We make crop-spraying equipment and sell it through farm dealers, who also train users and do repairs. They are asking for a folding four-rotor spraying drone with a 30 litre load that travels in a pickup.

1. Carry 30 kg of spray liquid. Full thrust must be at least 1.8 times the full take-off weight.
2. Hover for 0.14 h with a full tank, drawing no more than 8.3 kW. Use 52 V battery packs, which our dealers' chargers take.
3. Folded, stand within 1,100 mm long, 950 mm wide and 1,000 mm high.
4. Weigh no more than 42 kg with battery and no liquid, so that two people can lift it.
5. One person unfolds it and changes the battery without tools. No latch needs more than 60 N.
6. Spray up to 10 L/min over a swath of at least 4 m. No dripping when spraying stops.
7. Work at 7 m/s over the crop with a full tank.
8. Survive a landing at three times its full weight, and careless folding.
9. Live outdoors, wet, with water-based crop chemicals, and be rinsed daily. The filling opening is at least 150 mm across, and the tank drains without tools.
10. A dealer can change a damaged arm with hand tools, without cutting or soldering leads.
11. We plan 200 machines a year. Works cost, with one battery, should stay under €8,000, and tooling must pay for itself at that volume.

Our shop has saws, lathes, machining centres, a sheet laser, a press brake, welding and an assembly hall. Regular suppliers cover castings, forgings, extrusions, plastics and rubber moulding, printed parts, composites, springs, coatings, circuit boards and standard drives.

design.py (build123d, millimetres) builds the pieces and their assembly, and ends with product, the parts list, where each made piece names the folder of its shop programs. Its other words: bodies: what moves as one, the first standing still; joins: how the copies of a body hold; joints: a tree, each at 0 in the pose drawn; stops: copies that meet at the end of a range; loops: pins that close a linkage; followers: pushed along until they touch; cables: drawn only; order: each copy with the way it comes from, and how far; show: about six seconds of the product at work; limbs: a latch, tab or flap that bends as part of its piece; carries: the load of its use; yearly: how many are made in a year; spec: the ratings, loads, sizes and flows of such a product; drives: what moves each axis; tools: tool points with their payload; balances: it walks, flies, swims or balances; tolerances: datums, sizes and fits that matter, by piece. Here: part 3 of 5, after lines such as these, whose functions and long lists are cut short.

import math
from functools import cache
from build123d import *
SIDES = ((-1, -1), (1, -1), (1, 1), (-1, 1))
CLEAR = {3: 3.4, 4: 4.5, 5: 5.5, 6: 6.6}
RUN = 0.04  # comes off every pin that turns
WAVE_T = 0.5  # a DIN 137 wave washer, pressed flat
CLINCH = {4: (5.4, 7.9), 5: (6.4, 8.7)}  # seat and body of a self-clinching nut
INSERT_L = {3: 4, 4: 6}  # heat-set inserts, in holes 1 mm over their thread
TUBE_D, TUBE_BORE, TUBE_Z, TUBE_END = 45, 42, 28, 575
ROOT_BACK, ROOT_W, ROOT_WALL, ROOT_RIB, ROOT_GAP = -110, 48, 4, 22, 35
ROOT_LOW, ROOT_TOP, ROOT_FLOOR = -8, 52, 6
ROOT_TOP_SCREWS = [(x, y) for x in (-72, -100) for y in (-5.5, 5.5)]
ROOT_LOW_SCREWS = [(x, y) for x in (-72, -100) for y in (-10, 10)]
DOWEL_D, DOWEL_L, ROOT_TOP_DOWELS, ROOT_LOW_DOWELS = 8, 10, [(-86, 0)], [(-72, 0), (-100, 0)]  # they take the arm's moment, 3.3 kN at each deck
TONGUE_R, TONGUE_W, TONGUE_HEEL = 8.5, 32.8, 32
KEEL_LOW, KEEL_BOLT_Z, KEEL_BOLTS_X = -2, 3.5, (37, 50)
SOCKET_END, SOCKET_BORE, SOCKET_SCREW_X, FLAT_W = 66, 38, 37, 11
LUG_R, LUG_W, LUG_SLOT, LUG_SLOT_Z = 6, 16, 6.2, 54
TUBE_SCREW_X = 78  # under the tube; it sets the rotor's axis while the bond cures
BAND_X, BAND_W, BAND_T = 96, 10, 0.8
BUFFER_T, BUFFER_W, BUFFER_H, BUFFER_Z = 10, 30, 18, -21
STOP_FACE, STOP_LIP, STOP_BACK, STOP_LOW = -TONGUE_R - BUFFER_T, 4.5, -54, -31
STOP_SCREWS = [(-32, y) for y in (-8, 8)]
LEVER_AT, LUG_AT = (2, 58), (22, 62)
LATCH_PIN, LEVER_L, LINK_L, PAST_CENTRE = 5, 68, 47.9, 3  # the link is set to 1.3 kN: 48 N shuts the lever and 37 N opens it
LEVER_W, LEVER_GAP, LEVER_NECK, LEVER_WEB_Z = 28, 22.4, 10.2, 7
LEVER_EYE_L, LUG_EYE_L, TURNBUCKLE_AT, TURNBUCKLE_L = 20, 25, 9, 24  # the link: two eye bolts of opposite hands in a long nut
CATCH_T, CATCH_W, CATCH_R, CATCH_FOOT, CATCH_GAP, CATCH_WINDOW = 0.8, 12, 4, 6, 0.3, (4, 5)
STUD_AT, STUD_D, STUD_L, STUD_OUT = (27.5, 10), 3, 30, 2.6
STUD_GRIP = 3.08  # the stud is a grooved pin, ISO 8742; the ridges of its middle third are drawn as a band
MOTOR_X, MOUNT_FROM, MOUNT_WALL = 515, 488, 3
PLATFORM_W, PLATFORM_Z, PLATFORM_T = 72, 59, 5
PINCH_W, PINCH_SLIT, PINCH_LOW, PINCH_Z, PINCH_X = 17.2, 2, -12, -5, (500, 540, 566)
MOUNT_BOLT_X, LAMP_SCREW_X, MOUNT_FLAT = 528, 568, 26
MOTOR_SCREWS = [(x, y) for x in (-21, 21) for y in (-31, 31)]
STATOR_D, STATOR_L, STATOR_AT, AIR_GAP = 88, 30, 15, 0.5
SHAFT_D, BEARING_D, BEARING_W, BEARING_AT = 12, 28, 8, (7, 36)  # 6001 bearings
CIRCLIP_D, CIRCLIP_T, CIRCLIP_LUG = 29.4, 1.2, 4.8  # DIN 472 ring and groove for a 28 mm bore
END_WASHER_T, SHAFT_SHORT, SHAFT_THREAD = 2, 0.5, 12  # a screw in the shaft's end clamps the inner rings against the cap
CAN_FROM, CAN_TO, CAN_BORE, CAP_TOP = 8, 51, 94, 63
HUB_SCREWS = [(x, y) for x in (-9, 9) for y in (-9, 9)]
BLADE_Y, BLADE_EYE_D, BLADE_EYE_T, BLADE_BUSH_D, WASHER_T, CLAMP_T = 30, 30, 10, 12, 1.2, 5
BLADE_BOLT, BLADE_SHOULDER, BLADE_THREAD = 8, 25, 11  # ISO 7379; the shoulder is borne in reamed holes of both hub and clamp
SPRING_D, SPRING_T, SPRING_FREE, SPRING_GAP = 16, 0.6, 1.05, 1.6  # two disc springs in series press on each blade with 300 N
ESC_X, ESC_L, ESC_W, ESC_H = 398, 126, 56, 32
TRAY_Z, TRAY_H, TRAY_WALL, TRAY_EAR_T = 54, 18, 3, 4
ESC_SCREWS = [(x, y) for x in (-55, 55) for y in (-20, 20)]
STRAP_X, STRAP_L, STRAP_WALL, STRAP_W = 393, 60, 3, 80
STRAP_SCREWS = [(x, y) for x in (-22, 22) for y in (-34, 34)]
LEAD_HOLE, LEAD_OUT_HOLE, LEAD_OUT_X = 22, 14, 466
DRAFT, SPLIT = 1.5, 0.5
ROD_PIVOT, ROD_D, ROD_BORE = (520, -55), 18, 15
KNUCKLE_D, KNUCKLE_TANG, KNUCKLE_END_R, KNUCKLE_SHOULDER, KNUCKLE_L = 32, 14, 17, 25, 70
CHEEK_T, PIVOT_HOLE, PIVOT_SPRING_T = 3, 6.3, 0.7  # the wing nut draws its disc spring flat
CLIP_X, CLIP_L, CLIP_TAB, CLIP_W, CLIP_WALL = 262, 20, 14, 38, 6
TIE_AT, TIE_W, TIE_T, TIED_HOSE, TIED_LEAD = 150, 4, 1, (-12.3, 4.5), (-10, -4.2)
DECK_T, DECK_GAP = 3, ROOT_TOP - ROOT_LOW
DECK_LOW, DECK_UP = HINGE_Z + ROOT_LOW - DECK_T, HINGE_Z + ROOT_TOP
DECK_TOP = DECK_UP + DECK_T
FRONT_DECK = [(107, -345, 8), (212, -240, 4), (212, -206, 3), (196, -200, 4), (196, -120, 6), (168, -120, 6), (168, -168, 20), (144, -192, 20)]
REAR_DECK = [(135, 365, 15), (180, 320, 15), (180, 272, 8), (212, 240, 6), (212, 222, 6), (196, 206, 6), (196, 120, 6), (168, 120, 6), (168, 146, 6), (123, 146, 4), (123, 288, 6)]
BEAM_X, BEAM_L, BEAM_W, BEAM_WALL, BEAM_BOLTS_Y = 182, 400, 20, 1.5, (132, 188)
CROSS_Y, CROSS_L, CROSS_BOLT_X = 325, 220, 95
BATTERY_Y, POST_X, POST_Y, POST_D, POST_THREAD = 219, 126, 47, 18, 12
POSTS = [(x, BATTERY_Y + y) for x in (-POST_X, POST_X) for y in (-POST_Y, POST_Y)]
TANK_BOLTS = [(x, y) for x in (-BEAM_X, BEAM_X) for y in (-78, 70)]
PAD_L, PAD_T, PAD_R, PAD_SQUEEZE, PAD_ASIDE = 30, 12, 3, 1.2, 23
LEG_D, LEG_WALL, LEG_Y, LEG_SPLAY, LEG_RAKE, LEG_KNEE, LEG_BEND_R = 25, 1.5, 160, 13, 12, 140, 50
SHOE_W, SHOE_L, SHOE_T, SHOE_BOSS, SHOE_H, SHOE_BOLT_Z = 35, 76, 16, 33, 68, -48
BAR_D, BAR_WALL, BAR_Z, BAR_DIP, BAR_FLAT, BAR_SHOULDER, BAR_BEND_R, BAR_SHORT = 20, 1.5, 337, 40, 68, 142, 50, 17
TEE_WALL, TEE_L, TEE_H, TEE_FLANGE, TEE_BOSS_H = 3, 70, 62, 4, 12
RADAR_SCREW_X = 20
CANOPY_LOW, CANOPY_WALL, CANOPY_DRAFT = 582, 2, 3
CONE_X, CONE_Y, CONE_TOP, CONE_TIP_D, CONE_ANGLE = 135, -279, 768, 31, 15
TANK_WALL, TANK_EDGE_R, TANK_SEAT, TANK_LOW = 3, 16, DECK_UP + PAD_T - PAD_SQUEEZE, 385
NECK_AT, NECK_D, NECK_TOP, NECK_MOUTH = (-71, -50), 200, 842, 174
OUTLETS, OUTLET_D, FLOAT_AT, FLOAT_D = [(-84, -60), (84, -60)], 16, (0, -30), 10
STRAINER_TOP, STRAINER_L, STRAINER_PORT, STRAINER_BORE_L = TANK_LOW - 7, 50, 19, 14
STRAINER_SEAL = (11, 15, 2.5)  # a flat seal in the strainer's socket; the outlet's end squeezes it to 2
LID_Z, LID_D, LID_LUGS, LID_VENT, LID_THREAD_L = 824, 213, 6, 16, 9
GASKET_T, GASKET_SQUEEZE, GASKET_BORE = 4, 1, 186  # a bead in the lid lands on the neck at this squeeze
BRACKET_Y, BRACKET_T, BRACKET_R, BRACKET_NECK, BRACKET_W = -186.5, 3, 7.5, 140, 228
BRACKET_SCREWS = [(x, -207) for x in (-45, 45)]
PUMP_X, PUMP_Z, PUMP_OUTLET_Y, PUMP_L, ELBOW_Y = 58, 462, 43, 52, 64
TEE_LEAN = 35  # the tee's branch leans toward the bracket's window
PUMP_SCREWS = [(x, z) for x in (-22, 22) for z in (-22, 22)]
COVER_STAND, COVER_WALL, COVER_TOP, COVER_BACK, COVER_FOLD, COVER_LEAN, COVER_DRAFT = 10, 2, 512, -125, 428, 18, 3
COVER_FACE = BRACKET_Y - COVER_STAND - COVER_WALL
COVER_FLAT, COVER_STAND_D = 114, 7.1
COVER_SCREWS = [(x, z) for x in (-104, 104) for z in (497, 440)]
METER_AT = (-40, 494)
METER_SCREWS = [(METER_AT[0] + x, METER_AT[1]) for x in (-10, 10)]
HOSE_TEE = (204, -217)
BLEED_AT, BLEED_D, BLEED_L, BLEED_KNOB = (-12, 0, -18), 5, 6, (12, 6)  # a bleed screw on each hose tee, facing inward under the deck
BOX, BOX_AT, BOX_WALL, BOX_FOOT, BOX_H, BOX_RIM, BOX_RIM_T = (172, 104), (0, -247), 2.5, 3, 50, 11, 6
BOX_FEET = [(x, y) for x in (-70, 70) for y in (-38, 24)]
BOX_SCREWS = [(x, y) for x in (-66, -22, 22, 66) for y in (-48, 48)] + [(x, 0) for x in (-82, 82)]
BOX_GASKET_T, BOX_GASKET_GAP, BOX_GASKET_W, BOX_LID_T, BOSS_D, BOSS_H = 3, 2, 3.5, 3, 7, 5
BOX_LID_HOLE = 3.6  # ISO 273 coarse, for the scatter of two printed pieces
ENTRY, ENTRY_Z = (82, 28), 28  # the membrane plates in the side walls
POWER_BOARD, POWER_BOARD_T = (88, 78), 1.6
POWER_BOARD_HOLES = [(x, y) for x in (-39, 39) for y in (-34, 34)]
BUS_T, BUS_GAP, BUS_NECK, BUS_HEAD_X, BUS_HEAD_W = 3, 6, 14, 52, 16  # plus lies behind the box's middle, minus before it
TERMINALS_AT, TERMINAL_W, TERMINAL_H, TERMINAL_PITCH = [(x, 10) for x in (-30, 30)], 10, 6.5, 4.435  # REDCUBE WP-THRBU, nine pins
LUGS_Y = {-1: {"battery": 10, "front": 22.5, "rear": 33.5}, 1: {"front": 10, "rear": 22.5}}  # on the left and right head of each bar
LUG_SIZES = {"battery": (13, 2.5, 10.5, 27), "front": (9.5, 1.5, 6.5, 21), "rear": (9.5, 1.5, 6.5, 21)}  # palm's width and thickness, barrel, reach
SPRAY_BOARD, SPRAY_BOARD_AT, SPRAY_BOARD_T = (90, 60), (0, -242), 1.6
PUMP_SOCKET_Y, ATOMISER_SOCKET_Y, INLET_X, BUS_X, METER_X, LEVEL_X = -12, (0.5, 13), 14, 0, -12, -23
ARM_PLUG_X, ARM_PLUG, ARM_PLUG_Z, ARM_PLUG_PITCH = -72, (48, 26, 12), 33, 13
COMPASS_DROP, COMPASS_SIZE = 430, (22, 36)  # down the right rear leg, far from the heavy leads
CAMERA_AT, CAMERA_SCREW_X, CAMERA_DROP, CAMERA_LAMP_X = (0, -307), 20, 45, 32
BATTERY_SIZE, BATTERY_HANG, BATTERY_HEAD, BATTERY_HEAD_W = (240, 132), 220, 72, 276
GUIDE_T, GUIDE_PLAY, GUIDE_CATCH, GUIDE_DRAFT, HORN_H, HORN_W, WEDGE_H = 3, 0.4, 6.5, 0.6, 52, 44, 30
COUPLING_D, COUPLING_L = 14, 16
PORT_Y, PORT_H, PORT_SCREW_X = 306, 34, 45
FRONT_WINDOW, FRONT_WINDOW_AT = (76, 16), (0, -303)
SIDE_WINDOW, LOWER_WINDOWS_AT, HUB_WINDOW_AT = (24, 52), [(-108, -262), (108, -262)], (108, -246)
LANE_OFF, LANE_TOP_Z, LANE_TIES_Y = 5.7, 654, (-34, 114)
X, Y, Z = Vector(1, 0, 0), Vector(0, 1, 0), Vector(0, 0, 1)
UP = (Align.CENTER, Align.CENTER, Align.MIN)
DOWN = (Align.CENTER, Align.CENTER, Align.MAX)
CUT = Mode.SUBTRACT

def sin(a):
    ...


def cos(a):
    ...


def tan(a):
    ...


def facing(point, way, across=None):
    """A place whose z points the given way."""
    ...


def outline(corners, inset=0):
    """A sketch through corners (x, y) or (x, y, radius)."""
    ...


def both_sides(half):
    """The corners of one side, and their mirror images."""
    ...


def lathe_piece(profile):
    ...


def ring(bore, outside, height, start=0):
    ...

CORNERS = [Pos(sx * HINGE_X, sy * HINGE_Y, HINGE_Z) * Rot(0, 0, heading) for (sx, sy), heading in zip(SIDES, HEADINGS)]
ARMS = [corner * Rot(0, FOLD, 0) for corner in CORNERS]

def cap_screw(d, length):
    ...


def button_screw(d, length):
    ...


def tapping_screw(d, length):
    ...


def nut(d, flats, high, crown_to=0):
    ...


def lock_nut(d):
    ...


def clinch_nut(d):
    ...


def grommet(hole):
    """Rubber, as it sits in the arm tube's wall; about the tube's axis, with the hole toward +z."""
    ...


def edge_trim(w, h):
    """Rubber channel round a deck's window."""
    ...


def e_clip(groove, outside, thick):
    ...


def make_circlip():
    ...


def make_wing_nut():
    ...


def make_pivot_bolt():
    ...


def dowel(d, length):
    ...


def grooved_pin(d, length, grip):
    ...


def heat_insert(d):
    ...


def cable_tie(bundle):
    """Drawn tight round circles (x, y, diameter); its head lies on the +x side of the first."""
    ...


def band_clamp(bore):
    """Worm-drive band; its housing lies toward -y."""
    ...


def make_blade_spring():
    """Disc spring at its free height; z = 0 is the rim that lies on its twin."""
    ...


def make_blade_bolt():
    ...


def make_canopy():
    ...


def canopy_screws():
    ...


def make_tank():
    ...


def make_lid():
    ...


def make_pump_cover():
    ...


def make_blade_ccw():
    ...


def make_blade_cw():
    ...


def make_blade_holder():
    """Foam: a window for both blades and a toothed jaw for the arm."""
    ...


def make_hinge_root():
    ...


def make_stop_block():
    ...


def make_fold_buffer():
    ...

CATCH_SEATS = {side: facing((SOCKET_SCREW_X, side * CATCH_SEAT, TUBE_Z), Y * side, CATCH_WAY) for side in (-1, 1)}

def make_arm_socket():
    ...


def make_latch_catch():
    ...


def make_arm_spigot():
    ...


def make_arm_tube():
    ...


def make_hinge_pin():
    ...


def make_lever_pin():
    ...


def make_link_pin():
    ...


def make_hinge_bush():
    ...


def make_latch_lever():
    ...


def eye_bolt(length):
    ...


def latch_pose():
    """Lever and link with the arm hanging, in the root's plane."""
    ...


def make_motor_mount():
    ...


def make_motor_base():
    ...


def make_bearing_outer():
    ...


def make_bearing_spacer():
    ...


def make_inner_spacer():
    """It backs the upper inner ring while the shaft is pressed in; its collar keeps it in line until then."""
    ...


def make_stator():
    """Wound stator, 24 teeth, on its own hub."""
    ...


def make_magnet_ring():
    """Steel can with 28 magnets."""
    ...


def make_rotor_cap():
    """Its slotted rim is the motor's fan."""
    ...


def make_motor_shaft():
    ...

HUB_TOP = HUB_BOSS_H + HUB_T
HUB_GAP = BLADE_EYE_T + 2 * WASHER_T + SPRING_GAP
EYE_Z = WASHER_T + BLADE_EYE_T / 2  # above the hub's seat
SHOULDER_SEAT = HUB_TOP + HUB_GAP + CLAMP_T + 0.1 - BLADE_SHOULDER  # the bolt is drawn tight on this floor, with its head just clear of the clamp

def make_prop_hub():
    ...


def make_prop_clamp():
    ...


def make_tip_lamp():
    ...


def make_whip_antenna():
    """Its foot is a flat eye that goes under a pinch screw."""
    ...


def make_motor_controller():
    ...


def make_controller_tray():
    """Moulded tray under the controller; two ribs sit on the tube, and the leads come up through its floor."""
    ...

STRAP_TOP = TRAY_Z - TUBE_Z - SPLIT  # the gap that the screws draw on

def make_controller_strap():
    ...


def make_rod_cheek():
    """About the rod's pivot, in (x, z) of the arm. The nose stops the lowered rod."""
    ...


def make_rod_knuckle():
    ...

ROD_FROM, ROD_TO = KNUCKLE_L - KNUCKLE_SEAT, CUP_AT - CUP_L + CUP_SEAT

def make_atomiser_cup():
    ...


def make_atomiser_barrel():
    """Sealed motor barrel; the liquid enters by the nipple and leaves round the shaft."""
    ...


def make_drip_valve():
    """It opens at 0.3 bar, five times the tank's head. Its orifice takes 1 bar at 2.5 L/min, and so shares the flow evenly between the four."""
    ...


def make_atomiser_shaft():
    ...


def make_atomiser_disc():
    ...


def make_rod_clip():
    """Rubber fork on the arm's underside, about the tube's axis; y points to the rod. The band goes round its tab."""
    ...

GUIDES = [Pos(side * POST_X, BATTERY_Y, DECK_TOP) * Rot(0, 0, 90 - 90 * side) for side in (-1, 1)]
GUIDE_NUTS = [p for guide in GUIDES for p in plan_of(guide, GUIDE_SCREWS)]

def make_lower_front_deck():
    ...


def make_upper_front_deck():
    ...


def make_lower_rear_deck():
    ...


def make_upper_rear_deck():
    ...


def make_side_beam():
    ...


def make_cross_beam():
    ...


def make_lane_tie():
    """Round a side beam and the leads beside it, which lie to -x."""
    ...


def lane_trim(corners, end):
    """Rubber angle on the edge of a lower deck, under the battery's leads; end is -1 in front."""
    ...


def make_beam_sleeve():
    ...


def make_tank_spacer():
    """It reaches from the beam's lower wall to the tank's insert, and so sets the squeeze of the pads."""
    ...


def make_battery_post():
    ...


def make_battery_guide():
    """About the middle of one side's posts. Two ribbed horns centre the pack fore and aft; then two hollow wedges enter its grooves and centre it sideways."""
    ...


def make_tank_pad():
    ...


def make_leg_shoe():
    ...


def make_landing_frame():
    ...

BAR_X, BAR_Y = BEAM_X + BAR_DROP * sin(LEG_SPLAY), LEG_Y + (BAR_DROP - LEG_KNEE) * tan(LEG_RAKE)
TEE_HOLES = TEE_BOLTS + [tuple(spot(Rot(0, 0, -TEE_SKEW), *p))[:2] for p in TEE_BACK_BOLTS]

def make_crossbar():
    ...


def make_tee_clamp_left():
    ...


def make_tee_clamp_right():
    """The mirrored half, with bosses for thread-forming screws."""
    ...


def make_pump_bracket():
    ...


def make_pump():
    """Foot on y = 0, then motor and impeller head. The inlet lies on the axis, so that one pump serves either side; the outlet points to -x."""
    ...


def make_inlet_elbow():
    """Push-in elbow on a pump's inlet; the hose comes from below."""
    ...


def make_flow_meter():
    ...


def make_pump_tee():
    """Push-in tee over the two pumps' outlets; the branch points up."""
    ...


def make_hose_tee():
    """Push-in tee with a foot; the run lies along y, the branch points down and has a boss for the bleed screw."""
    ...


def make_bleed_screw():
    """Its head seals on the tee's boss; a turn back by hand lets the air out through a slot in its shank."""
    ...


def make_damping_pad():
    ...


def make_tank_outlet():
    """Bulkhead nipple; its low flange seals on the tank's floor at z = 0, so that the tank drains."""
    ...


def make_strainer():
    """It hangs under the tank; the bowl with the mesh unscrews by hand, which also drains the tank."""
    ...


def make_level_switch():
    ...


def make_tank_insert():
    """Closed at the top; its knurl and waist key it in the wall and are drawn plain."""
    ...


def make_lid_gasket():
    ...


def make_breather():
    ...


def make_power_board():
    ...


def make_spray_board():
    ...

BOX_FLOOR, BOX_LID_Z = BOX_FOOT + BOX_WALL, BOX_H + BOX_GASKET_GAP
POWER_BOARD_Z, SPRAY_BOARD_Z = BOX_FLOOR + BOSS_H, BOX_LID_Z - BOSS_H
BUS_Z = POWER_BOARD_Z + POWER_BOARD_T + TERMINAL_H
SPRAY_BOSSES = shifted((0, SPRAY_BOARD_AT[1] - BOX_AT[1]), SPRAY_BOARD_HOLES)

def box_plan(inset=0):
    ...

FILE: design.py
def make_board_box():
    """No hole goes through its floor or rim: all screws end in inserts. It slides out toward the tank's place."""
    with BuildPart() as tub:
        extrude(Plane.XY.offset(BOX_FOOT) * box_plan(), amount=BOX_H - BOX_FOOT)
        extrude(Plane.XY.offset(BOX_FLOOR) * box_plan(BOX_WALL), amount=BOX_H - BOX_RIM_T - BOX_FLOOR, mode=CUT)
        extrude(Plane.XY.offset(BOX_FLOOR) * box_plan(BOX_RIM), amount=BOX_H, mode=CUT)
        with BuildSketch(Plane.YZ):
            with Locations((0, ENTRY_Z)):
                RectangleRounded(*ENTRY, 4)
        extrude(amount=BOX[0], both=True, mode=CUT)
        with Locations([(side * (BUS_HEAD_X + 11), 0, BOX_FLOOR) for side in (-1, 1)]):
            Box(34, 2, ENTRY_Z + 2 - BOX_FLOOR, align=UP)  # barrier between the poles' lugs
        with Locations(BOX_FEET):
            Cylinder(5, INSERT_L[4] + 4, align=UP)
            Cylinder(2.5, INSERT_L[4] + 1.5, align=UP, mode=CUT)
        with Locations([(*p, POWER_BOARD_Z) for p in POWER_BOARD_HOLES]):
            Cylinder(BOSS_D / 2, BOSS_H, align=DOWN)
        with Locations([(*p, POWER_BOARD_Z) for p in POWER_BOARD_HOLES] + [(*p, BOX_H) for p in BOX_SCREWS]):
            Cylinder(2, INSERT_L[3] + 0.8, align=DOWN, mode=CUT)
    return tub.part


def make_box_lid():
    """Its land seats on the rim and sets the gasket's squeeze; the spray board hangs under it."""
    with BuildPart() as lid:
        extrude(box_plan(), amount=BOX_GASKET_GAP + BOX_LID_T)
        extrude(box_plan(BOX_RIM - BOX_GASKET_W - 0.5), amount=BOX_GASKET_GAP, mode=CUT)
        with Locations([(*p, SPRAY_BOARD_Z - BOX_H) for p in SPRAY_BOSSES]):
            Cylinder(BOSS_D / 2, BOSS_H, align=UP)
            Cylinder(2, INSERT_L[3] + 1.5, align=UP, mode=CUT)
        with Locations(BOX_SCREWS):
            Cylinder(BOX_LID_HOLE / 2, 20, mode=CUT)
    return lid.part


def make_box_gasket():
    with BuildPart() as gasket:
        extrude(box_plan(BOX_RIM - BOX_GASKET_W), amount=BOX_GASKET_T)
        extrude(box_plan(BOX_RIM), amount=BOX_GASKET_T, mode=CUT)
    return gasket.part


def entries(side):
    """(y, z, diameter) of each lead that passes a side wall of the box."""
    heavy = {(name, pole): (pole * y, BUS_Z + BUS_T + LUG_SIZES[name][2] / 2, 9 if name == "battery" else 5) for name, y in LUGS_Y[side].items() for pole in (-1, 1)}
    y, z = SPRAY_BOARD_AT[1] - BOX_AT[1], ENTRY_Z + 9.5
    sprayers = {"pump": (y + PUMP_SOCKET_Y, z, 4), "front": (y + ATOMISER_SOCKET_Y[0], z, 3.5), "rear": (y + ATOMISER_SOCKET_Y[1], z, 3.5)}
    return {**heavy, **sprayers, **({"bus": (-36, z, 3)} if side > 0 else {"meter": (-37, z, 3), "level": (-32, z, 3), "module": (-26, z - 4, 4)})}


def entry_plate(side):
    """Membrane plate as it sits in the wall, pierced for its leads."""
    with BuildPart() as piece:
        for x, thick, lip in ((-BOX_WALL - 1, 1, 1.5), (-BOX_WALL, BOX_WALL, 0), (0, 1.5, 1.5)):
            with BuildSketch(Plane.YZ.offset(side * (BOX[0] / 2 + x))):
                with Locations((0, ENTRY_Z)):
                    RectangleRounded(ENTRY[0] + 2 * lip, ENTRY[1] + 2 * lip, 4 + lip)
            extrude(amount=side * thick)
        for y, z, d in entries(side).values():
            with Locations(facing((0, y, z), X * side)):
                Cylinder(d / 2, BOX[0], align=UP, mode=CUT)
    return piece.part


BUS_NUTS = [(side * BUS_HEAD_X, y) for side in (-1, 1) for y in LUGS_Y[side].values()]


def make_bus_bar():
    """The plus bar; turned over, it is the minus bar. 42 mm2 in the neck, which feeds the two right arms."""
    inner, outer, neck = BUS_HEAD_X - BUS_HEAD_W / 2, BUS_HEAD_X + BUS_HEAD_W / 2, BUS_GAP / 2 + BUS_NECK
    left, right = (max(LUGS_Y[side].values()) + 7 for side in (-1, 1))
    with BuildPart() as bar:
        extrude(outline([(-outer, BUS_GAP / 2, 2), (outer, BUS_GAP / 2, 2), (outer, right, 3), (inner, right, 3), (inner, neck, 3), (-inner, neck, 3), (-inner, left, 3), (-outer, left, 3)]), amount=BUS_T)
        for places, d in ((BUS_NUTS, CLINCH[5][0]), (TERMINALS_AT, CLEAR[5])):
            with Locations(places):
                Cylinder(d / 2, 3 * BUS_T, mode=CUT)
    return bar.part


def make_board_terminal():
    with BuildPart() as terminal:
        Box(TERMINAL_W, TERMINAL_W, TERMINAL_H, align=UP)
        with GridLocations(TERMINAL_PITCH, TERMINAL_PITCH, 3, 3):
            Box(1.1, 1.1, 2.5, align=DOWN)
        with Locations((0, 0, 0.5)):
            Cylinder(2.5, TERMINAL_H, align=UP, mode=CUT)
    return terminal.part


def cable_lug(width, thick, barrel, reach):
    """Tube lug with an M5 hole; the lead leaves along x."""
    with BuildPart() as lug:
        extrude(outline([(-width / 2, -width / 2, width / 2 - 0.1), (reach / 2, -width / 2, 2), (reach / 2, width / 2, 2), (-width / 2, width / 2, width / 2 - 0.1)]), amount=thick)
        with Locations(facing((reach, 0, barrel / 2 + 0.05), X)):
            Cylinder(barrel / 2, reach - 9, align=DOWN)
            Cylinder(barrel / 2 - 0.75, 2, align=DOWN, mode=CUT)
        Cylinder(2.65, 3 * thick, mode=CUT)
    return lug.part


def make_arm_plug():
    """A mated pair; it lies in the root, where fingers reach it when the arm hangs."""
    length, width, high = ARM_PLUG
    with BuildPart() as plug:
        with BuildSketch(Plane.YZ):
            SlotOverall(width, high)
        extrude(amount=length / 2, both=True)
        with BuildSketch(Plane.YZ):
            SlotOverall(width + 2, high + 2)
            SlotOverall(width - 2, high - 2, mode=CUT)
        extrude(amount=0.5, both=True, mode=CUT)
    return plug.part


def make_compass():
    """Its saddle lies on the leg, whose axis is z."""
    d, length = COMPASS_SIZE
    with BuildPart() as case:
        with Locations((-LEG_D / 2 - 4, 0)):
            Cylinder(d / 2, length)
        Cylinder(LEG_D / 2, 2 * length, mode=CUT)
    return case.part


SOCKET_PITCH = 10


def module(length, width, high, end_sockets, side_sockets):
    """A cased unit with a row of sockets in its +x end and in both long sides."""
    with BuildPart() as case:
        with BuildSketch():
            RectangleRounded(length, width, 4)
        extrude(amount=high)
        chamfer(case.edges().group_by(Axis.Z)[-1], 1.5)
        with Locations((length / 2, 0, high / 2)):
            with GridLocations(1, SOCKET_PITCH, 1, end_sockets):
                Box(6, 8, 5, mode=CUT)
        with Locations((0, 0, high / 2)):
            with GridLocations(SOCKET_PITCH, width, side_sockets, 2):
                Box(8, 6, 5, mode=CUT)
    return case.part


def make_gnss_antenna():
    return lathe_piece([(0, -6), (2.5, -6), (2.5, 0), (8, 0), (8, 4), (5, 4), (5, 36), (12, 38), (12, 88, 5), (0, 88)])


def make_camera():
    """Camera between two lamps, on its own foot; z = 0 lies under the deck."""
    with BuildPart() as camera:
        Box(56, 14, 8, align=DOWN)
        Box(30, 10, CAMERA_DROP - 10, align=DOWN)
        with BuildSketch(Plane.XZ.offset(-6)):
            with Locations((0, -CAMERA_DROP)):
                SlotCenterToCenter(2 * CAMERA_LAMP_X, 32)
        extrude(amount=28)
        with Locations(facing((0, -22, -CAMERA_DROP - 3), -Y)):
            Cylinder(9, 6, align=UP)
        with Locations([facing((side * CAMERA_LAMP_X, -22, -CAMERA_DROP), Y) for side in (-1, 1)]):
            Cylinder(10, 3, align=UP, mode=CUT)
        with Locations([(side * CAMERA_SCREW_X, 0, 0) for side in (-1, 1)]):
            Cylinder(2, 8, align=DOWN, mode=CUT)
    return camera.part


def make_lamp_lens():
    return lathe_piece([(0, 0), (10, 0), (10, 5, 1.5), (0, 5)])


def make_radar():
    """Looks down from under the rear crossbar; z = 0 is the bar's axis."""
    with BuildPart() as radar:
        with BuildSketch(Plane.XY.offset(-BAR_D / 2 - 3)):
            RectangleRounded(76, 54, 6)
        extrude(amount=-14)
        with Locations((0, 0, -5)):
            Box(56, 20, 10, align=DOWN)
        with Locations(facing((0, 0, 0), X)):
            Cylinder(BAR_D / 2, 80, mode=CUT)
        with Locations([(side * RADAR_SCREW_X, 0, 0) for side in (-1, 1)]):
            Cylinder(2, 23, align=DOWN, mode=CUT)
    return radar.part


PORT_END, HEAD_TOP, CATCH_BITE = 17, BATTERY_HEAD - 22, 3  # the pack's port ends this far behind the socket's middle


def make_battery():
    """Plug-in pack; z = 0 is the upper deck. Its head rests on the guides, and the power port overhangs behind."""
    w, d = BATTERY_SIZE
    with BuildPart() as pack:
        with BuildSketch(Plane.XY.offset(GUIDE_T)):
            RectangleRounded(w, d, 8)
        extrude(amount=-BATTERY_HANG)
        with BuildSketch(Plane.XY.offset(GUIDE_T)):
            RectangleRounded(BATTERY_HEAD_W, d, 10)
        extrude(amount=HEAD_TOP - GUIDE_T)
        with Locations([(x, y - BATTERY_Y) for x, y in POSTS]):
            Cylinder(POST_D / 2 + 0.3, 3 * BATTERY_HANG, mode=CUT)
        with Locations([(x, side * d / 2, -BATTERY_HANG / 2) for x in (-62, 0, 62) for side in (-1, 1)]):
            Box(48, 4, 120, mode=CUT)
        extrude(Plane.XZ * outline(both_sides([(85, 45), (70, BATTERY_HEAD + 8, 8)])), amount=11, both=True)
        extrude(Plane.XZ * outline(both_sides([(62, BATTERY_HEAD - 22), (56, BATTERY_HEAD - 4, 4)])), amount=12, both=True, mode=CUT)
        with Locations((0, d / 2 - 5, PORT_H)):
            Box(90, PORT_Y + PORT_END - BATTERY_Y - d / 2 + 5, HEAD_TOP - PORT_H, align=(Align.CENTER, Align.MIN, Align.MIN))
        with Locations((40, 35, BATTERY_HEAD - 22)):
            Cylinder(7, 3)  # power button
    return pack.part


def make_battery_catch():
    """Sprung bolt in the socket's tower; the pack rides down its ramp."""
    y, z = PORT_END - CATCH_BITE, HEAD_TOP + 0.2
    with BuildPart() as catch:
        extrude(Plane.YZ * outline([(y, z), (y + 16, z), (y + 16, z + 7), (y + 3.5, z + 7), (y, z + 1)]), amount=12, both=True)
        with Locations((0, y + 10, z + 7)):
            Box(14, 5, 11, align=UP)
    return catch.part


def make_battery_socket():
    with BuildPart() as socket:
        with Locations((0, -5, 0)):
            Box(2 * PORT_SCREW_X + 14, 22, 10, align=UP)
        with Locations((0, -3, 0)):
            Box(72, 26, PORT_H, align=UP)
        with Locations((0, 9, 0)):
            Box(40, 27, 14, align=(Align.CENTER, Align.MIN, Align.MIN))
        with Locations((0, PORT_END + 0.6, 0)):
            Box(32, 18.4, HEAD_TOP + 10, align=(Align.CENTER, Align.MIN, Align.MIN))
        with Locations((0, PORT_END, HEAD_TOP + 0.1)):
            Box(24.3, 17.2, 7.2, align=(Align.CENTER, Align.MIN, Align.MIN), mode=CUT)
        with Locations((0, PORT_END + 4.5, HEAD_TOP + 1)):
            Box(14.3, 6 + CATCH_BITE, 20, align=(Align.CENTER, Align.MIN, Align.MIN), mode=CUT)
        with Locations([(side * PORT_SCREW_X, -5, 0) for side in (-1, 1)]):
            Cylinder(2, 10, align=UP, mode=CUT)
    return socket.part


def inline_plug(d, length):
    """The moulded grip of a round screw connector; z = 0 is the middle of its coupling nut, which has end play."""
    h = COUPLING_L / 2 + 1
    return lathe_piece([(1.5, h), (d / 2, h), (d / 2, h + 0.55 * length, 2), (0.36 * d, h + 0.7 * length), (0.33 * d, h + length), (1.5, h + length)])


def make_coupling_nut():
    r, h = COUPLING_D / 2, COUPLING_L / 2
    return lathe_piece([(1.5, -h), (r, -h, 1), (r, -1), (r - 1.5, -1), (r - 1.5, 1), (r, 1), (r, h, 1), (1.5, h)])


# ---------------------------------------------------------------- places
NEAR = (1, -1, -1, 1)  # the side of each arm that faces forward; the pins' heads are there
HANDS = (1, -1, 1, -1)  # diagonal rotors turn alike; 1 is anticlockwise from above
LEVER, LINK = latch_pose()
MOTORS = [arm * Pos(MOTOR_X, 0, PLATFORM_Z) for arm in ARMS]
HUBS = [motor * Pos(0, 0, CAP_TOP) for motor in MOTORS]
BLADES = [[hub * Pos(0, side * BLADE_Y, HUB_TOP + EYE_Z) * Rot(0, 0, 180) for side in (-1, 1)] for hub in HUBS]
RODS = [arm * facing((ROD_PIVOT[0], 0, ROD_PIVOT[1]), -X, Z) for arm in ARMS]
HINGE_PINS = [corner * facing((0, near * ROOT_W / 2, 0), Y * near) for corner, near in zip(CORNERS, NEAR)]
LEVER_PINS = [corner * LEVER * facing((x, near * LEVER_W / 2, 0), Y * near) for corner, near in zip(CORNERS, NEAR) for x in (0, LEVER_L)]
LINK_PINS = [arm * facing((LUG_AT[0], near * LUG_W / 2, LUG_AT[1]), Y * near, Z) for arm, near in zip(ARMS, NEAR)]
CHEEK_Y = PINCH_W / 2 + CHEEK_T
ANTENNA_ARMS = (0, 2)
PLAIN_ARMS = (1, 3)
LEGS = [Rot(0, 0, turn) * Pos(BEAM_X, 0, DECK_LOW) * Rot(0, -LEG_SPLAY, 0) for turn in (0, 180)]
SHOES = [leg * Pos(0, end * LEG_Y, 0) for leg in LEGS for end in (-1, 1)]
TEES = [facing((sx * BAR_X, sy * BAR_Y, BAR_Z), (X * -sx).cross(Vector(0, -sy * sin(LEG_RAKE), cos(LEG_SPLAY) * cos(LEG_RAKE))), X * -sx) for sx, sy in SIDES]
FRAME_BOLTS = [(side * BEAM_X, end * y) for side in (-1, 1) for end in (-1, 1) for y in BEAM_BOLTS_Y]
CROSS_BOLTS = [(sx * CROSS_BOLT_X, sy * CROSS_Y) for sx, sy in SIDES]
PUMPS = [Pos(side * PUMP_X, BRACKET_Y, PUMP_Z) * Rot(0, 90 - 90 * side, 0) for side in (-1, 1)]  # both outlets face the tee
HOSE_TEES = [Pos(side * HOSE_TEE[0], HOSE_TEE[1], DECK_LOW) * Rot(0, 0, 90 - 90 * side) for side in (-1, 1)]
PUMP_TEE = Pos(0, BRACKET_Y + PUMP_OUTLET_Y, PUMP_Z) * Rot(TEE_LEAN, 0, 0)
LID = Pos(*NECK_AT, LID_Z)
CAMERA = Pos(*CAMERA_AT, DECK_LOW)
IN_BOX = Pos(*BOX_AT, DECK_LOW + DECK_T)
BUS_BARS = [IN_BOX * Pos(0, 0, BUS_Z), IN_BOX * Pos(0, 0, BUS_Z + BUS_T) * Rot(180, 0, 0)]
TERMINALS = [IN_BOX * Pos(x, pole * y, BUS_Z) for pole in (1, -1) for x, y in TERMINALS_AT]
LUGS = {name: [IN_BOX * Pos(side * BUS_HEAD_X, pole * rows[name], BUS_Z + BUS_T) * Rot(0, 0, 90 - 90 * side) for pole in (1, -1) for side, rows in LUGS_Y.items() if name in rows] for name in LUG_SIZES}
POWER_SEATS = [IN_BOX * Pos(*p, POWER_BOARD_Z) for p in POWER_BOARD_HOLES]
SPRAY_SEATS = [IN_BOX * facing((*p, SPRAY_BOARD_Z), -Z) for p in SPRAY_BOSSES]

CATCHES = [arm * CATCH_SEATS[-near] for arm, near in zip(ARMS, NEAR)]
COMPASS = LEGS[0] * facing((0, LEG_Y + (COMPASS_DROP - LEG_KNEE) * tan(LEG_RAKE), -COMPASS_DROP), (0, -sin(LEG_RAKE), cos(LEG_RAKE)), (0, -cos(LEG_RAKE), -sin(LEG_RAKE)))
FLIGHT_AT, RADIO_AT, PMU_AT, CAN_AT = (0, -240), (-90, -228), (-75, -296), (82, -294)
RADAR = Pos(0, BAR_Y, BAR_Z - BAR_DIP)
# The screws of covers and cased units are locked by wave washers, since thread lock crazes such plastics
M4_SEATS = {"Canopy": canopy_screws(), "Cover": [facing((x, COVER_FACE, z), -Y) for x, z in COVER_SCREWS],
            "Camera": [CAMERA * Pos(side * CAMERA_SCREW_X, 0, DECK_T) for side in (-1, 1)], "Radar": [RADAR * Pos(side * RADAR_SCREW_X, 0, BAR_D / 2) for side in (-1, 1)],
            "Socket": [facing((side * PORT_SCREW_X, PORT_Y - 5, DECK_UP), -Z) for side in (-1, 1)], "Guide": [Pos(*p, DECK_TOP + GUIDE_T) for p in GUIDE_NUTS],
            "Box foot": [IN_BOX * facing((*p, -DECK_T), -Z) for p in BOX_FEET]}
M3_SEATS = {"Meter": [facing((x, COVER_FACE + COVER_WALL, z), Y) for x, z in METER_SCREWS],
            "Lamp": [arm * facing((LAMP_SCREW_X, side * MOUNT_FLAT, TUBE_Z), Y * side) for arm in ARMS for side in (-1, 1)],
            "Box lid": [IN_BOX * Pos(*p, BOX_LID_Z + BOX_LID_T) for p in BOX_SCREWS],
            "Board": [seat * Pos(0, 0, thick) for seats, thick in ((POWER_SEATS, POWER_BOARD_T), (SPRAY_SEATS, SPRAY_BOARD_T)) for seat in seats]}
M5_SEATS = {"Lug": [lug * Pos(0, 0, LUG_SIZES[name][1]) for name, lugs in LUGS.items() for lug in lugs], "Terminal": [place * Pos(0, 0, BUS_T) for place in TERMINALS]}
ON_WASHER = Pos(0, 0, WAVE_T)
# Plugs for the obstacle radar, which is not fitted, hang under the nose: the place of each coupling, and the way its lead goes up
PLUGS = [facing(at, to) for at, to in (((50, -262, 483), (-0.42, 0, 0.9)), ((64, -250, 480), (-0.36, 0, 0.93)), ((119, -262, 499), (-0.46, 0, 0.89)), ((122, -228, 380), (0.1, 0, 1)))]

if __name__ == "__main__":
    root, socket, spigot, tube = make_hinge_root(), make_arm_socket(), make_arm_spigot(), make_arm_tube()
    hinge_pin, lever_pin, link_pin, bush, lever = make_hinge_pin(), make_lever_pin(), make_link_pin(), make_hinge_bush(), make_latch_lever()
    lever_eye, lug_eye, turnbuckle = eye_bolt(LEVER_EYE_L), eye_bolt(LUG_EYE_L), nut(5, 8, TURNBUCKLE_L)
    mount, base, stator, can, cap, shaft = make_motor_mount(), make_motor_base(), make_stator(), make_magnet_ring(), make_rotor_cap(), make_motor_shaft()
    outer_ring, inner_ring, spacer, circlip = make_bearing_outer(), ring(SHAFT_D, 17.1, BEARING_W), make_bearing_spacer(), make_circlip()
    hub, clamp, blade_ccw, blade_cw, blade_bolt, holder = make_prop_hub(), make_prop_clamp(), make_blade_ccw(), make_blade_cw(), make_blade_bolt(), make_blade_holder()
    esc, tray, strap, lamp, whip = make_motor_controller(), make_controller_tray(), make_controller_strap(), make_tip_lamp(), make_whip_antenna()
    cheek, knuckle, rod, clip = make_rod_cheek(), make_rod_knuckle(), ring(ROD_BORE, ROD_D, ROD_TO - ROD_FROM, ROD_FROM), make_rod_clip()
    cup, barrel, spindle, disc = make_atomiser_cup(), make_atomiser_barrel(), make_atomiser_shaft(), make_atomiser_disc()
    side_beam, cross_beam, sleeve, post, pad = make_side_beam(), make_cross_beam(), make_beam_sleeve(), make_battery_post(), make_tank_pad()
    shoe, skid, crossbar, tee_left, tee_right = make_leg_shoe(), make_landing_frame(), make_crossbar(), make_tee_clamp_left(), make_tee_clamp_right()
    pump, outlet, strainer, tank_insert, hose_tee, gnss, lens = make_pump(), make_tank_outlet(), make_strainer(), make_tank_insert(), make_hose_tee(), make_gnss_antenna(), make_lamp_lens()
    m3x6, m3x8, m3x10, m3x12, m4x8, m4x10 = button_screw(3, 6), button_screw(3, 8), button_screw(3, 10), button_screw(3, 12), button_screw(4, 8), button_screw(4, 10)
    m5x10, m6x75, m6x80, tapping, tee_screw = button_screw(5, 10), cap_screw(6, 75), cap_screw(6, 80), tapping_screw(2.9, 16), tapping_screw(4.2, 16)
    m4x16, m4x25, m4x30, m4x45, m4x60, m5x40 = cap_screw(4, 16), cap_screw(4, 25), cap_screw(4, 30), cap_screw(4, 45), cap_screw(4, 60), cap_screw(5, 40)
    nut4, nut5, nut6, thin_nut, wing_nut, pivot_bolt = lock_nut(4), lock_nut(5), lock_nut(6), nut(5, 8, 2.5), make_wing_nut(), make_pivot_bolt()
    clip4, clip6, clinch4, clinch5, insert3, insert4 = e_clip(4, 9, 0.7), e_clip(6, 12, 0.7), clinch_nut(4), clinch_nut(5), heat_insert(3), heat_insert(4)
    wave3, wave4, pivot_spring, blade_spring, support = ring(3.2, 7, WAVE_T), ring(4.3, 9, WAVE_T), ring(6.2, 12.5, PIVOT_SPRING_T), make_blade_spring(), ring(8.4, 20, WASHER_T)
    side_trim, wide_grommet, small_grommet = edge_trim(*SIDE_WINDOW), grommet(LEAD_HOLE), grommet(LEAD_OUT_HOLE)
    washer6, washer8, wave5, stand4 = ring(6.4, 18, (PINCH_W - KNUCKLE_TANG) / 2), ring(8.4, 20, WASHER_T), ring(5.3, 11, WAVE_T), ring(4, COVER_STAND_D, COVER_STAND)
    m5x8, m5x12, m5x30, keel_bolt, root_dowel, stud = button_screw(5, 8), button_screw(5, 12), cap_screw(5, 30), button_screw(4, 30), dowel(DOWEL_D, DOWEL_L), grooved_pin(STUD_D, STUD_L, STUD_GRIP)
    stop_block, buffer, catch, arm_plug, guide = make_stop_block(), make_fold_buffer(), make_latch_catch(), make_arm_plug(), make_battery_guide()
    inner_spacer, end_washer, blade_bush = make_inner_spacer(), ring(5.3, 15, END_WASHER_T), ring(BLADE_BOLT + RUN, BLADE_BUSH_D, BLADE_EYE_T, -BLADE_EYE_T / 2)
    elbow, valve, nut16, bus_bar, terminal = make_inlet_elbow(), make_drip_valve(), nut(16, 22, 5), make_bus_bar(), make_board_terminal()
    battery_lug, arm_lug = cable_lug(*LUG_SIZES["battery"]), cable_lug(*LUG_SIZES["front"])
    rod_tie, compass_tie = cable_tie([(0, 0, ROD_D), (*TIED_HOSE, 8), (*TIED_LEAD, 3.5)]), cable_tie([(0, 0, LEG_D), (-LEG_D / 2 - 4, 0, COMPASS_SIZE[0])])
    tube_band, clip_band, rod_band = band_clamp(TUBE_D), band_clamp(TUBE_D + 3), band_clamp(KNUCKLE_D)
    tank_spacer, coupling, yellow_plug, black_plug = make_tank_spacer(), make_coupling_nut(), inline_plug(10, 30), inline_plug(13, 38)
    strainer_seal, bleed_screw, lane_tie = ring(*STRAINER_SEAL), make_bleed_screw(), make_lane_tie()
    assembly = Compound(children=[
        Pos(0, 0, DECK_LOW) * make_lower_front_deck(),  # Lower front deck-1
        Pos(0, 0, DECK_LOW) * make_lower_rear_deck(),  # Lower rear deck-1
        Pos(0, 0, DECK_UP) * make_upper_front_deck(),  # Upper front deck-1
        Pos(0, 0, DECK_UP) * make_upper_rear_deck(),  # Upper rear deck-1
        *[Pos(side * BEAM_X, 0, DECK_UP - DECK_GAP / 2) * Rot(0, 0, 90) * side_beam for side in (-1, 1)],  # Side beam
        *[Pos(0, end * CROSS_Y, DECK_UP - DECK_GAP / 2) * cross_beam for end in (-1, 1)],  # Cross beam
        *[Pos(*p, DECK_UP - DECK_GAP + BEAM_WALL) * sleeve for p in FRAME_BOLTS + CROSS_BOLTS],  # Beam sleeve
        *[Pos(*p, DECK_UP - DECK_GAP + BEAM_WALL) * tank_spacer for p in TANK_BOLTS],  # Tank spacer
        *[Pos(*p, DECK_TOP) * m6x80 for p in FRAME_BOLTS],  # Frame bolt, thread lock
        *[Pos(*p, DECK_TOP) * m6x75 for p in CROSS_BOLTS],  # Cross beam bolt
        *[facing((*p, DECK_LOW), -Z) * nut6 for p in CROSS_BOLTS],  # Frame nut
        *[Pos(*p, DECK_UP - DECK_GAP) * post for p in POSTS],  # Battery post
        *[facing((*p, z), Z * up) * m5x10 for z, up in ((DECK_LOW, -1), (DECK_TOP, 1)) for p in POSTS],  # Post screw, thread lock
        *[corner * root for corner in CORNERS],  # Hinge root
        *[corner * facing((*p, ROOT_LOW - DECK_T), -Z) * m5x10 for corner in CORNERS for p in ROOT_LOW_SCREWS],  # Lower root screw, thread lock
        *[corner * Pos(*p, ROOT_TOP + DECK_T) * m5x10 for corner in CORNERS for p in ROOT_TOP_SCREWS],  # Upper root screw, thread lock
        *[corner * Pos(*p, ROOT_LOW - DECK_T) * root_dowel for corner in CORNERS for p in ROOT_LOW_DOWELS],  # Lower root dowel
        *[corner * Pos(*p, ROOT_TOP + DECK_T - DOWEL_L) * root_dowel for corner in CORNERS for p in ROOT_TOP_DOWELS],  # Upper root dowel
        *[corner * stop_block for corner in CORNERS],  # Stop block
        *[corner * facing((*p, STOP_LOW), -Z) * m5x30 for corner in CORNERS for p in STOP_SCREWS],  # Stop screw, thread lock
        *[corner * facing((STOP_FACE, 0, BUFFER_Z), X, Z) * buffer for corner in CORNERS],  # Fold buffer
        *[corner * Pos(ARM_PLUG_X, 0, ARM_PLUG_Z) * arm_plug for corner in CORNERS],  # Arm plug
        *[place * shoe for place in SHOES],  # Leg shoe
        *[leg * skid for leg in LEGS],  # Landing frame
        *[place * facing((SHOE_BOSS / 2 - 1, 0, SHOE_BOLT_Z), X) * m5x40 for place in SHOES],  # Leg bolt
        *[place * facing((1 - SHOE_BOSS / 2, 0, SHOE_BOLT_Z), -X) * nut5 for place in SHOES],  # Leg nut
        *[Pos(0, end * BAR_Y, BAR_Z) * crossbar for end in (-1, 1)],  # Crossbar
        *[place * tee_left for place in TEES],  # Left tee clamp
        *[place * Rot(180, 0, 0) * tee_right for place in TEES],  # Right tee clamp
        *[place * Pos(*p, SPLIT + TEE_FLANGE) * tee_screw for place in TEES for p in TEE_HOLES],  # Tee screw
        Location() * make_canopy(),  # Canopy-1
        *[place * facing((0, 0, -CANOPY_WALL - DECK_T), -Z) * clinch4 for place in M4_SEATS["Canopy"]],  # Canopy clinch nut
        *[place * wave4 for place in M4_SEATS["Canopy"]],  # Canopy washer
        *[place * ON_WASHER * m4x8 for place in M4_SEATS["Canopy"]],  # Canopy screw
        Location() * make_tank(),  # Tank-1
        *[Pos(x, y + side * PAD_ASIDE, DECK_UP) * pad for x, y in TANK_BOLTS for side in (-1, 1)],  # Tank pad
        *[Pos(*p, TANK_SEAT) * tank_insert for p in TANK_BOLTS],  # Tank insert
        *[facing((*p, DECK_UP - DECK_GAP), -Z) * m6x80 for p in TANK_BOLTS],  # Tank bolt, thread lock
        *[Pos(*p, TANK_LOW + TANK_WALL) * outlet for p in OUTLETS],  # Tank outlet
        *[facing((*p, TANK_LOW), -Z) * nut16 for p in OUTLETS],  # Outlet nut
        *[Pos(*p, STRAINER_TOP) * strainer for p in OUTLETS],  # Strainer
        *[Pos(*p, STRAINER_TOP - STRAINER_BORE_L) * strainer_seal for p in OUTLETS],  # Strainer seal
        Pos(*FLOAT_AT, TANK_LOW + TANK_WALL) * make_level_switch(),  # Level switch-1
        facing((*FLOAT_AT, TANK_LOW), -Z) * nut(FLOAT_D, 16, 5),  # Level switch nut-1
        LID * make_lid(),  # Lid-1
        Pos(*NECK_AT, NECK_TOP - GASKET_SQUEEZE) * make_lid_gasket(),  # Lid gasket-1
        LID * Pos(0, 0, 19) * make_breather(),  # Breather-1
        LID * facing((0, 0, 16), -Z) * nut16,  # Breather nut-1
        Location() * make_pump_bracket(),  # Pump bracket-1
        *[Pos(*p, DECK_LOW + DECK_T) * clinch4 for p in BRACKET_SCREWS],  # Bracket clinch nut
        *[facing((*p, DECK_LOW - BRACKET_T), -Z) * m4x8 for p in BRACKET_SCREWS],  # Bracket screw, thread lock
        *[place * pump for place in PUMPS],  # Pump
        *[Pos(place.position) * elbow for place in PUMPS],  # Inlet elbow
        PUMP_TEE * make_pump_tee(),  # Pump tee-1
        *[place * facing((x, -BRACKET_T, z), -Y) * m4x10 for place in PUMPS for x, z in PUMP_SCREWS],  # Pump screw, thread lock
        *[facing((x, BRACKET_Y, z), -Y) * stand4 for x, z in COVER_SCREWS],  # Cover standoff
        Location() * make_pump_cover(),  # Pump cover-1
        *[place * wave4 for place in M4_SEATS["Cover"]],  # Cover washer
        *[place * ON_WASHER * m4x8 for place in M4_SEATS["Cover"]],  # Cover screw
        Pos(METER_AT[0], COVER_FACE, METER_AT[1]) * make_flow_meter(),  # Flow meter-1
        *[place * wave3 for place in M3_SEATS["Meter"]],  # Meter washer
        *[place * ON_WASHER * m3x8 for place in M3_SEATS["Meter"]],  # Meter screw
        *[place * hose_tee for place in HOSE_TEES],  # Hose tee
        *[place * facing(BLEED_AT, -X) * bleed_screw for place in HOSE_TEES],  # Bleed screw
        *[Pos(*p, DECK_LOW) * side_trim for p in LOWER_WINDOWS_AT],  # Lower window trim
        Pos(*FRONT_WINDOW_AT, DECK_UP) * edge_trim(*FRONT_WINDOW),  # Front window trim-1
        Pos(*HUB_WINDOW_AT, DECK_UP) * side_trim,  # Hub window trim-1
        Pos(0, 0, DECK_LOW) * lane_trim(FRONT_DECK, -1),  # Front lane trim-1
        Pos(0, 0, DECK_LOW) * lane_trim(REAR_DECK, 1),  # Rear lane trim-1
        *[Pos(side * BEAM_X, y, DECK_UP - DECK_GAP / 2) * Rot(90, 90 - 90 * side, 0) * lane_tie for side in (-1, 1) for y in LANE_TIES_Y],  # Lane tie
        IN_BOX * make_board_box(),  # Board box-1
        *[IN_BOX * facing(p, -Z) * insert4 for p in BOX_FEET],  # Box foot insert
        *[place * wave4 for place in M4_SEATS["Box foot"]],  # Box foot washer
        *[place * ON_WASHER * m4x10 for place in M4_SEATS["Box foot"]],  # Box foot screw
        IN_BOX * entry_plate(-1),  # Left entry plate-1
        IN_BOX * entry_plate(1),  # Right entry plate-1
        IN_BOX * Pos(0, 0, BOX_H) * make_box_lid(),  # Box lid-1
        IN_BOX * Pos(0, 0, BOX_LID_Z - BOX_GASKET_T) * make_box_gasket(),  # Box gasket-1
        *[IN_BOX * Pos(*p, BOX_H) * insert3 for p in BOX_SCREWS],  # Rim insert
        *[place * wave3 for place in M3_SEATS["Box lid"]],  # Box lid washer
        *[place * ON_WASHER * m3x10 for place in M3_SEATS["Box lid"]],  # Box lid screw
        *[place * insert3 for place in POWER_SEATS + SPRAY_SEATS],  # Board insert
        IN_BOX * Pos(0, 0, POWER_BOARD_Z) * make_power_board(),  # Power board-1
        Pos(*SPRAY_BOARD_AT, DECK_LOW + DECK_T + SPRAY_BOARD_Z) * Rot(0, 180, 0) * make_spray_board(),  # Spray board-1
        *[place * wave3 for place in M3_SEATS["Board"]],  # Board washer
        *[place * ON_WASHER * m3x6 for place in M3_SEATS["Board"]],  # Board screw
        *[place * Pos(0, 0, -TERMINAL_H) * terminal for place in TERMINALS],  # Board terminal
        *[place * bus_bar for place in BUS_BARS],  # Bus bar
        *[IN_BOX * facing((x, pole * y, BUS_Z), -Z) * clinch5 for pole in (1, -1) for x, y in BUS_NUTS],  # Bus clinch nut
        *[place * wave5 for place in M5_SEATS["Terminal"]],  # Terminal washer
        *[place * ON_WASHER * m5x8 for place in M5_SEATS["Terminal"]],  # Terminal screw
        *[place * battery_lug for place in LUGS["battery"]],  # Battery lug
        *[place * arm_lug for place in LUGS["front"] + LUGS["rear"]],  # Arm lug
        *[place * wave5 for place in M5_SEATS["Lug"]],  # Lug washer
        *[place * ON_WASHER * m5x10 for place in M5_SEATS["Lug"]],  # Lug screw
        Pos(*FLIGHT_AT, DECK_TOP) * make_damping_pad(),  # Damping pad-1
        Pos(*FLIGHT_AT, DECK_TOP + 3) * Rot(0, 0, -90) * module(72, 48, 20, 4, 3),  # Flight controller-1
        Pos(*RADIO_AT, DECK_TOP) * module(66, 52, 22, 3, 3),  # Radio-1
        Pos(*PMU_AT, DECK_TOP) * module(50, 34, 14, 2, 2),  # Power module-1
        Pos(*CAN_AT, DECK_TOP) * Rot(0, 0, 180) * module(78, 36, 14, 3, 7),  # CAN hub-1
        *[facing((side * CONE_X, CONE_Y, DECK_UP), -Z) * clinch5 for side in (-1, 1)],  # Antenna clinch nut
        *[Pos(side * CONE_X, CONE_Y, DECK_TOP) * gnss for side in (-1, 1)],  # GNSS antenna
        CAMERA * make_camera(),  # Camera-1
        *[CAMERA * facing((side * CAMERA_LAMP_X, -19, -CAMERA_DROP), -Y) * lens for side in (-1, 1)],  # Head lamp
        *[place * wave4 for place in M4_SEATS["Camera"]],  # Camera washer
        *[place * ON_WASHER * m4x10 for place in M4_SEATS["Camera"]],  # Camera screw
        RADAR * make_radar(),  # Terrain radar-1
        *[place * wave4 for place in M4_SEATS["Radar"]],  # Radar washer
        *[place * ON_WASHER * m4x30 for place in M4_SEATS["Radar"]],  # Radar screw
        COMPASS * make_compass(),  # Compass-1
        *[COMPASS * Pos(0, 0, z) * compass_tie for z in (-10, 10)],  # Compass tie
        *[place * coupling for place in PLUGS],  # Coupling nut
        *[PLUGS[0] * Rot(turn, 0, 0) * yellow_plug for turn in (0, 180)],  # Yellow plug
        PLUGS[1] * inline_plug(10, 28),  # White plug-1
        *[PLUGS[2] * Rot(turn, 0, 0) * black_plug for turn in (0, 180)],  # Black plug
        PLUGS[3] * inline_plug(13, 38),  # Blue plug-1
        Pos(0, PORT_Y, DECK_TOP) * make_battery_socket(),  # Battery socket-1
        *[place * wave4 for place in M4_SEATS["Socket"]],  # Socket washer
        *[place * ON_WASHER * m4x10 for place in M4_SEATS["Socket"]],  # Socket screw
        *[place * guide for place in GUIDES],  # Battery guide
        *[facing((*p, DECK_UP), -Z) * clinch4 for p in GUIDE_NUTS],  # Guide clinch nut
        *[place * wave4 for place in M4_SEATS["Guide"]],  # Guide washer
        *[place * ON_WASHER * m4x10 for place in M4_SEATS["Guide"]],  # Guide screw
        Pos(0, BATTERY_Y, DECK_TOP) * make_battery(),  # Battery-1
        Pos(0, PORT_Y, DECK_TOP) * make_battery_catch(),  # Battery catch-1
        *[place * hinge_pin for place in HINGE_PINS],  # Hinge pin
        *[place * Pos(0, 0, -ROOT_W - 0.95) * clip6 for place in HINGE_PINS],  # Hinge clip
        *[corner * LEVER * lever for corner in CORNERS],  # Latch lever
        *[corner * LEVER * facing((STUD_AT[0], -near * (LEVER_W / 2 + STUD_OUT), STUD_AT[1]), Y * near) * stud for corner, near in zip(CORNERS, NEAR)],  # Catch stud
        *[place * lever_pin for place in LEVER_PINS],  # Lever pin
        *[place * Pos(0, 0, -LEVER_W - 0.95) * clip4 for place in LEVER_PINS],  # Lever clip
        *[corner * LINK * Rot(180, 0, 0) * lever_eye for corner in CORNERS],  # Lever eye bolt
        *[corner * LINK * Pos(0, 0, TURNBUCKLE_AT) * turnbuckle for corner in CORNERS],  # Turnbuckle nut
        *[corner * LINK * Pos(0, 0, TURNBUCKLE_AT + TURNBUCKLE_L) * thin_nut for corner in CORNERS],  # Link jam nut
        *[corner * LINK * Pos(0, 0, LINK_L) * lug_eye for corner in CORNERS],  # Lug eye bolt
        *[arm * socket for arm in ARMS],  # Arm socket
        *[arm * facing((0, side * TONGUE_W / 2, 0), Y * side) * bush for arm in ARMS for side in (-1, 1)],  # Hinge bush
        *[place * link_pin for place in LINK_PINS],  # Link pin
        *[place * Pos(0, 0, -LUG_W - 0.95) * Rot(0, 0, 180) * clip4 for place in LINK_PINS],  # Link clip
        *[arm * facing((SOCKET_END, 0, TUBE_Z), X, Z) * spigot for arm in ARMS],  # Arm spigot
        *[place * catch for place in CATCHES],  # Latch catch
        *[arm * CATCH_SEATS[side] * Pos(0, 0, CATCH_T * (side != near)) * m4x8 for arm, near in zip(ARMS, NEAR) for side in (-1, 1)],  # Spigot screw, thread lock
        *[arm * facing((x, -TONGUE_W / 2, KEEL_BOLT_Z), -Y) * keel_bolt for arm in ARMS for x in KEEL_BOLTS_X],  # Keel bolt, thread lock
        *[arm * facing((TUBE_SCREW_X, 0, TUBE_Z - TUBE_D / 2), -Z) * m4x8 for arm in ARMS],  # Tube screw, thread lock
        *[arm * Pos(0, 0, TUBE_Z) * tube for arm in ARMS],  # Arm tube
        *[arm * Pos(STRAP_X, 0, TUBE_Z) * wide_grommet for arm in ARMS],  # Controller grommet
        *[arm * facing((LEAD_OUT_X, 0, TUBE_Z), -Z, X) * small_grommet for arm in ARMS],  # Lead-out grommet
        *[arm * facing((BAND_X, 0, TUBE_Z), X, Y) * tube_band for arm in ARMS],  # Tube band
        *[arm * facing((CLIP_X, 0, TUBE_Z), X, -Y) * clip for arm in ARMS],  # Rod clip
        *[arm * facing((CLIP_X - CLIP_TAB / 2, 0, TUBE_Z - 1.5), X, Y) * clip_band for arm in ARMS],  # Clip band
        *[arm * Pos(ESC_X, 0, TRAY_Z) * tray for arm in ARMS],  # Controller tray
        *[arm * Pos(STRAP_X, 0, TUBE_Z) * strap for arm in ARMS],  # Controller strap
        *[arm * Pos(STRAP_X + x, y, TRAY_Z + TRAY_EAR_T) * m4x16 for arm in ARMS for x, y in STRAP_SCREWS],  # Strap bolt
        *[arm * facing((STRAP_X + x, y, TUBE_Z + STRAP_TOP - TRAY_EAR_T), -Z) * nut4 for arm in ARMS for x, y in STRAP_SCREWS],  # Strap nut
        *[arm * Pos(ESC_X, 0, TRAY_Z + TRAY_H) * esc for arm in ARMS],  # Motor controller
        *[arm * Pos(ESC_X + x, y, TRAY_Z + TRAY_H + 10) * tapping for arm in ARMS for x, y in ESC_SCREWS],  # Controller screw
        *[arm * mount for arm in ARMS],  # Motor mount
        *[arm * facing((MOUNT_BOLT_X, near * MOUNT_FLAT, TUBE_Z), Y * near) * m4x60 for arm, near in zip(ARMS, NEAR)],  # Mount bolt
        *[arm * facing((MOUNT_BOLT_X, -near * MOUNT_FLAT, TUBE_Z), Y * -near) * nut4 for arm, near in zip(ARMS, NEAR)],  # Mount nut
        *[arm * facing((x, CHEEK_Y, PINCH_Z), Y) * m4x30 for arm in ARMS for x in PINCH_X[:2]],  # Cheek bolt
        *[ARMS[k] * facing((PINCH_X[2], PINCH_W / 2, PINCH_Z), Y) * m4x30 for k in ANTENNA_ARMS],  # Antenna bolt
        *[ARMS[k] * facing((PINCH_X[2], PINCH_W / 2, PINCH_Z), Y) * m4x25 for k in PLAIN_ARMS],  # Pinch bolt
        *[arm * facing((x, -CHEEK_Y if x in PINCH_X[:2] or k in ANTENNA_ARMS else -PINCH_W / 2, PINCH_Z), -Y) * nut4 for k, arm in enumerate(ARMS) for x in PINCH_X],  # Pinch nut
        *[ARMS[k] * Pos(PINCH_X[2], -PINCH_W / 2, PINCH_Z) * whip for k in ANTENNA_ARMS],  # Whip antenna
        *[arm * facing((TUBE_END, 0, TUBE_Z), X, Z) * lamp for arm in ARMS],  # Tip lamp
        *[place * wave3 for place in M3_SEATS["Lamp"]],  # Lamp washer
        *[place * ON_WASHER * m3x12 for place in M3_SEATS["Lamp"]],  # Lamp screw
        *[motor * base for motor in MOTORS],  # Motor base
        *[motor * facing((*p, -PLATFORM_T), -Z) * m4x10 for motor in MOTORS for p in MOTOR_SCREWS],  # Motor screw, thread lock
        *[motor * Pos(0, 0, STATOR_AT) * stator for motor in MOTORS],  # Motor stator
        *[motor * Pos(0, 0, z) * outer_ring for motor in MOTORS for z in BEARING_AT],  # Bearing outer ring
        *[motor * Pos(0, 0, z) * inner_ring for motor in MOTORS for z in BEARING_AT],  # Bearing inner ring

        *[motor * Pos(0, 0, BEARING_AT[0] + BEARING_W) * spacer for motor in MOTORS],  # Bearing spacer
        *[motor * Pos(0, 0, BEARING_AT[0] + BEARING_W) * inner_spacer for motor in MOTORS],  # Inner spacer
        *[motor * Pos(0, 0, BEARING_AT[0] - CIRCLIP_T) * circlip for motor in MOTORS],  # Bearing circlip
        *[motor * can for motor in MOTORS],  # Motor rotor
        *[motor * cap for motor in MOTORS],  # Rotor cap
        *[motor * shaft for motor in MOTORS],  # Motor shaft
        *[motor * facing((0, 0, BEARING_AT[0]), -Z) * end_washer for motor in MOTORS],  # Shaft washer
        *[motor * facing((0, 0, BEARING_AT[0] - END_WASHER_T), -Z) * m5x12 for motor in MOTORS],  # Shaft screw, thread lock
        *[place * hub for place in HUBS],  # Propeller hub
        *[place * Pos(0, 0, HUB_TOP + HUB_GAP) * clamp for place in HUBS],  # Propeller clamp
        *[place * Pos(*p, HUB_TOP + HUB_GAP + CLAMP_T) * m4x45 for place in HUBS for p in HUB_SCREWS],  # Hub screw, thread lock
        *[place * Pos(0, 0, SHOULDER_SEAT + BLADE_SHOULDER - HUB_TOP - EYE_Z) * blade_bolt for pair in BLADES for place in pair],  # Blade bolt
        *[place * Pos(0, 0, -EYE_Z) * washer8 for pair in BLADES for place in pair],  # Blade washer
        *[place * Pos(0, 0, BLADE_EYE_T / 2) * support for pair in BLADES for place in pair],  # Blade support washer
        *[place * Pos(0, 0, EYE_Z + SPRING_GAP / 2) * Rot(turn, 0, 0) * blade_spring for pair in BLADES for place in pair for turn in (180, 0)],  # Blade disc spring
        *[place * blade_ccw for pair in BLADES[0::2] for place in pair],  # Propeller blade CCW
        *[place * blade_cw for pair in BLADES[1::2] for place in pair],  # Propeller blade CW
        *[place * blade_bush for pair in BLADES for place in pair],  # Blade bush
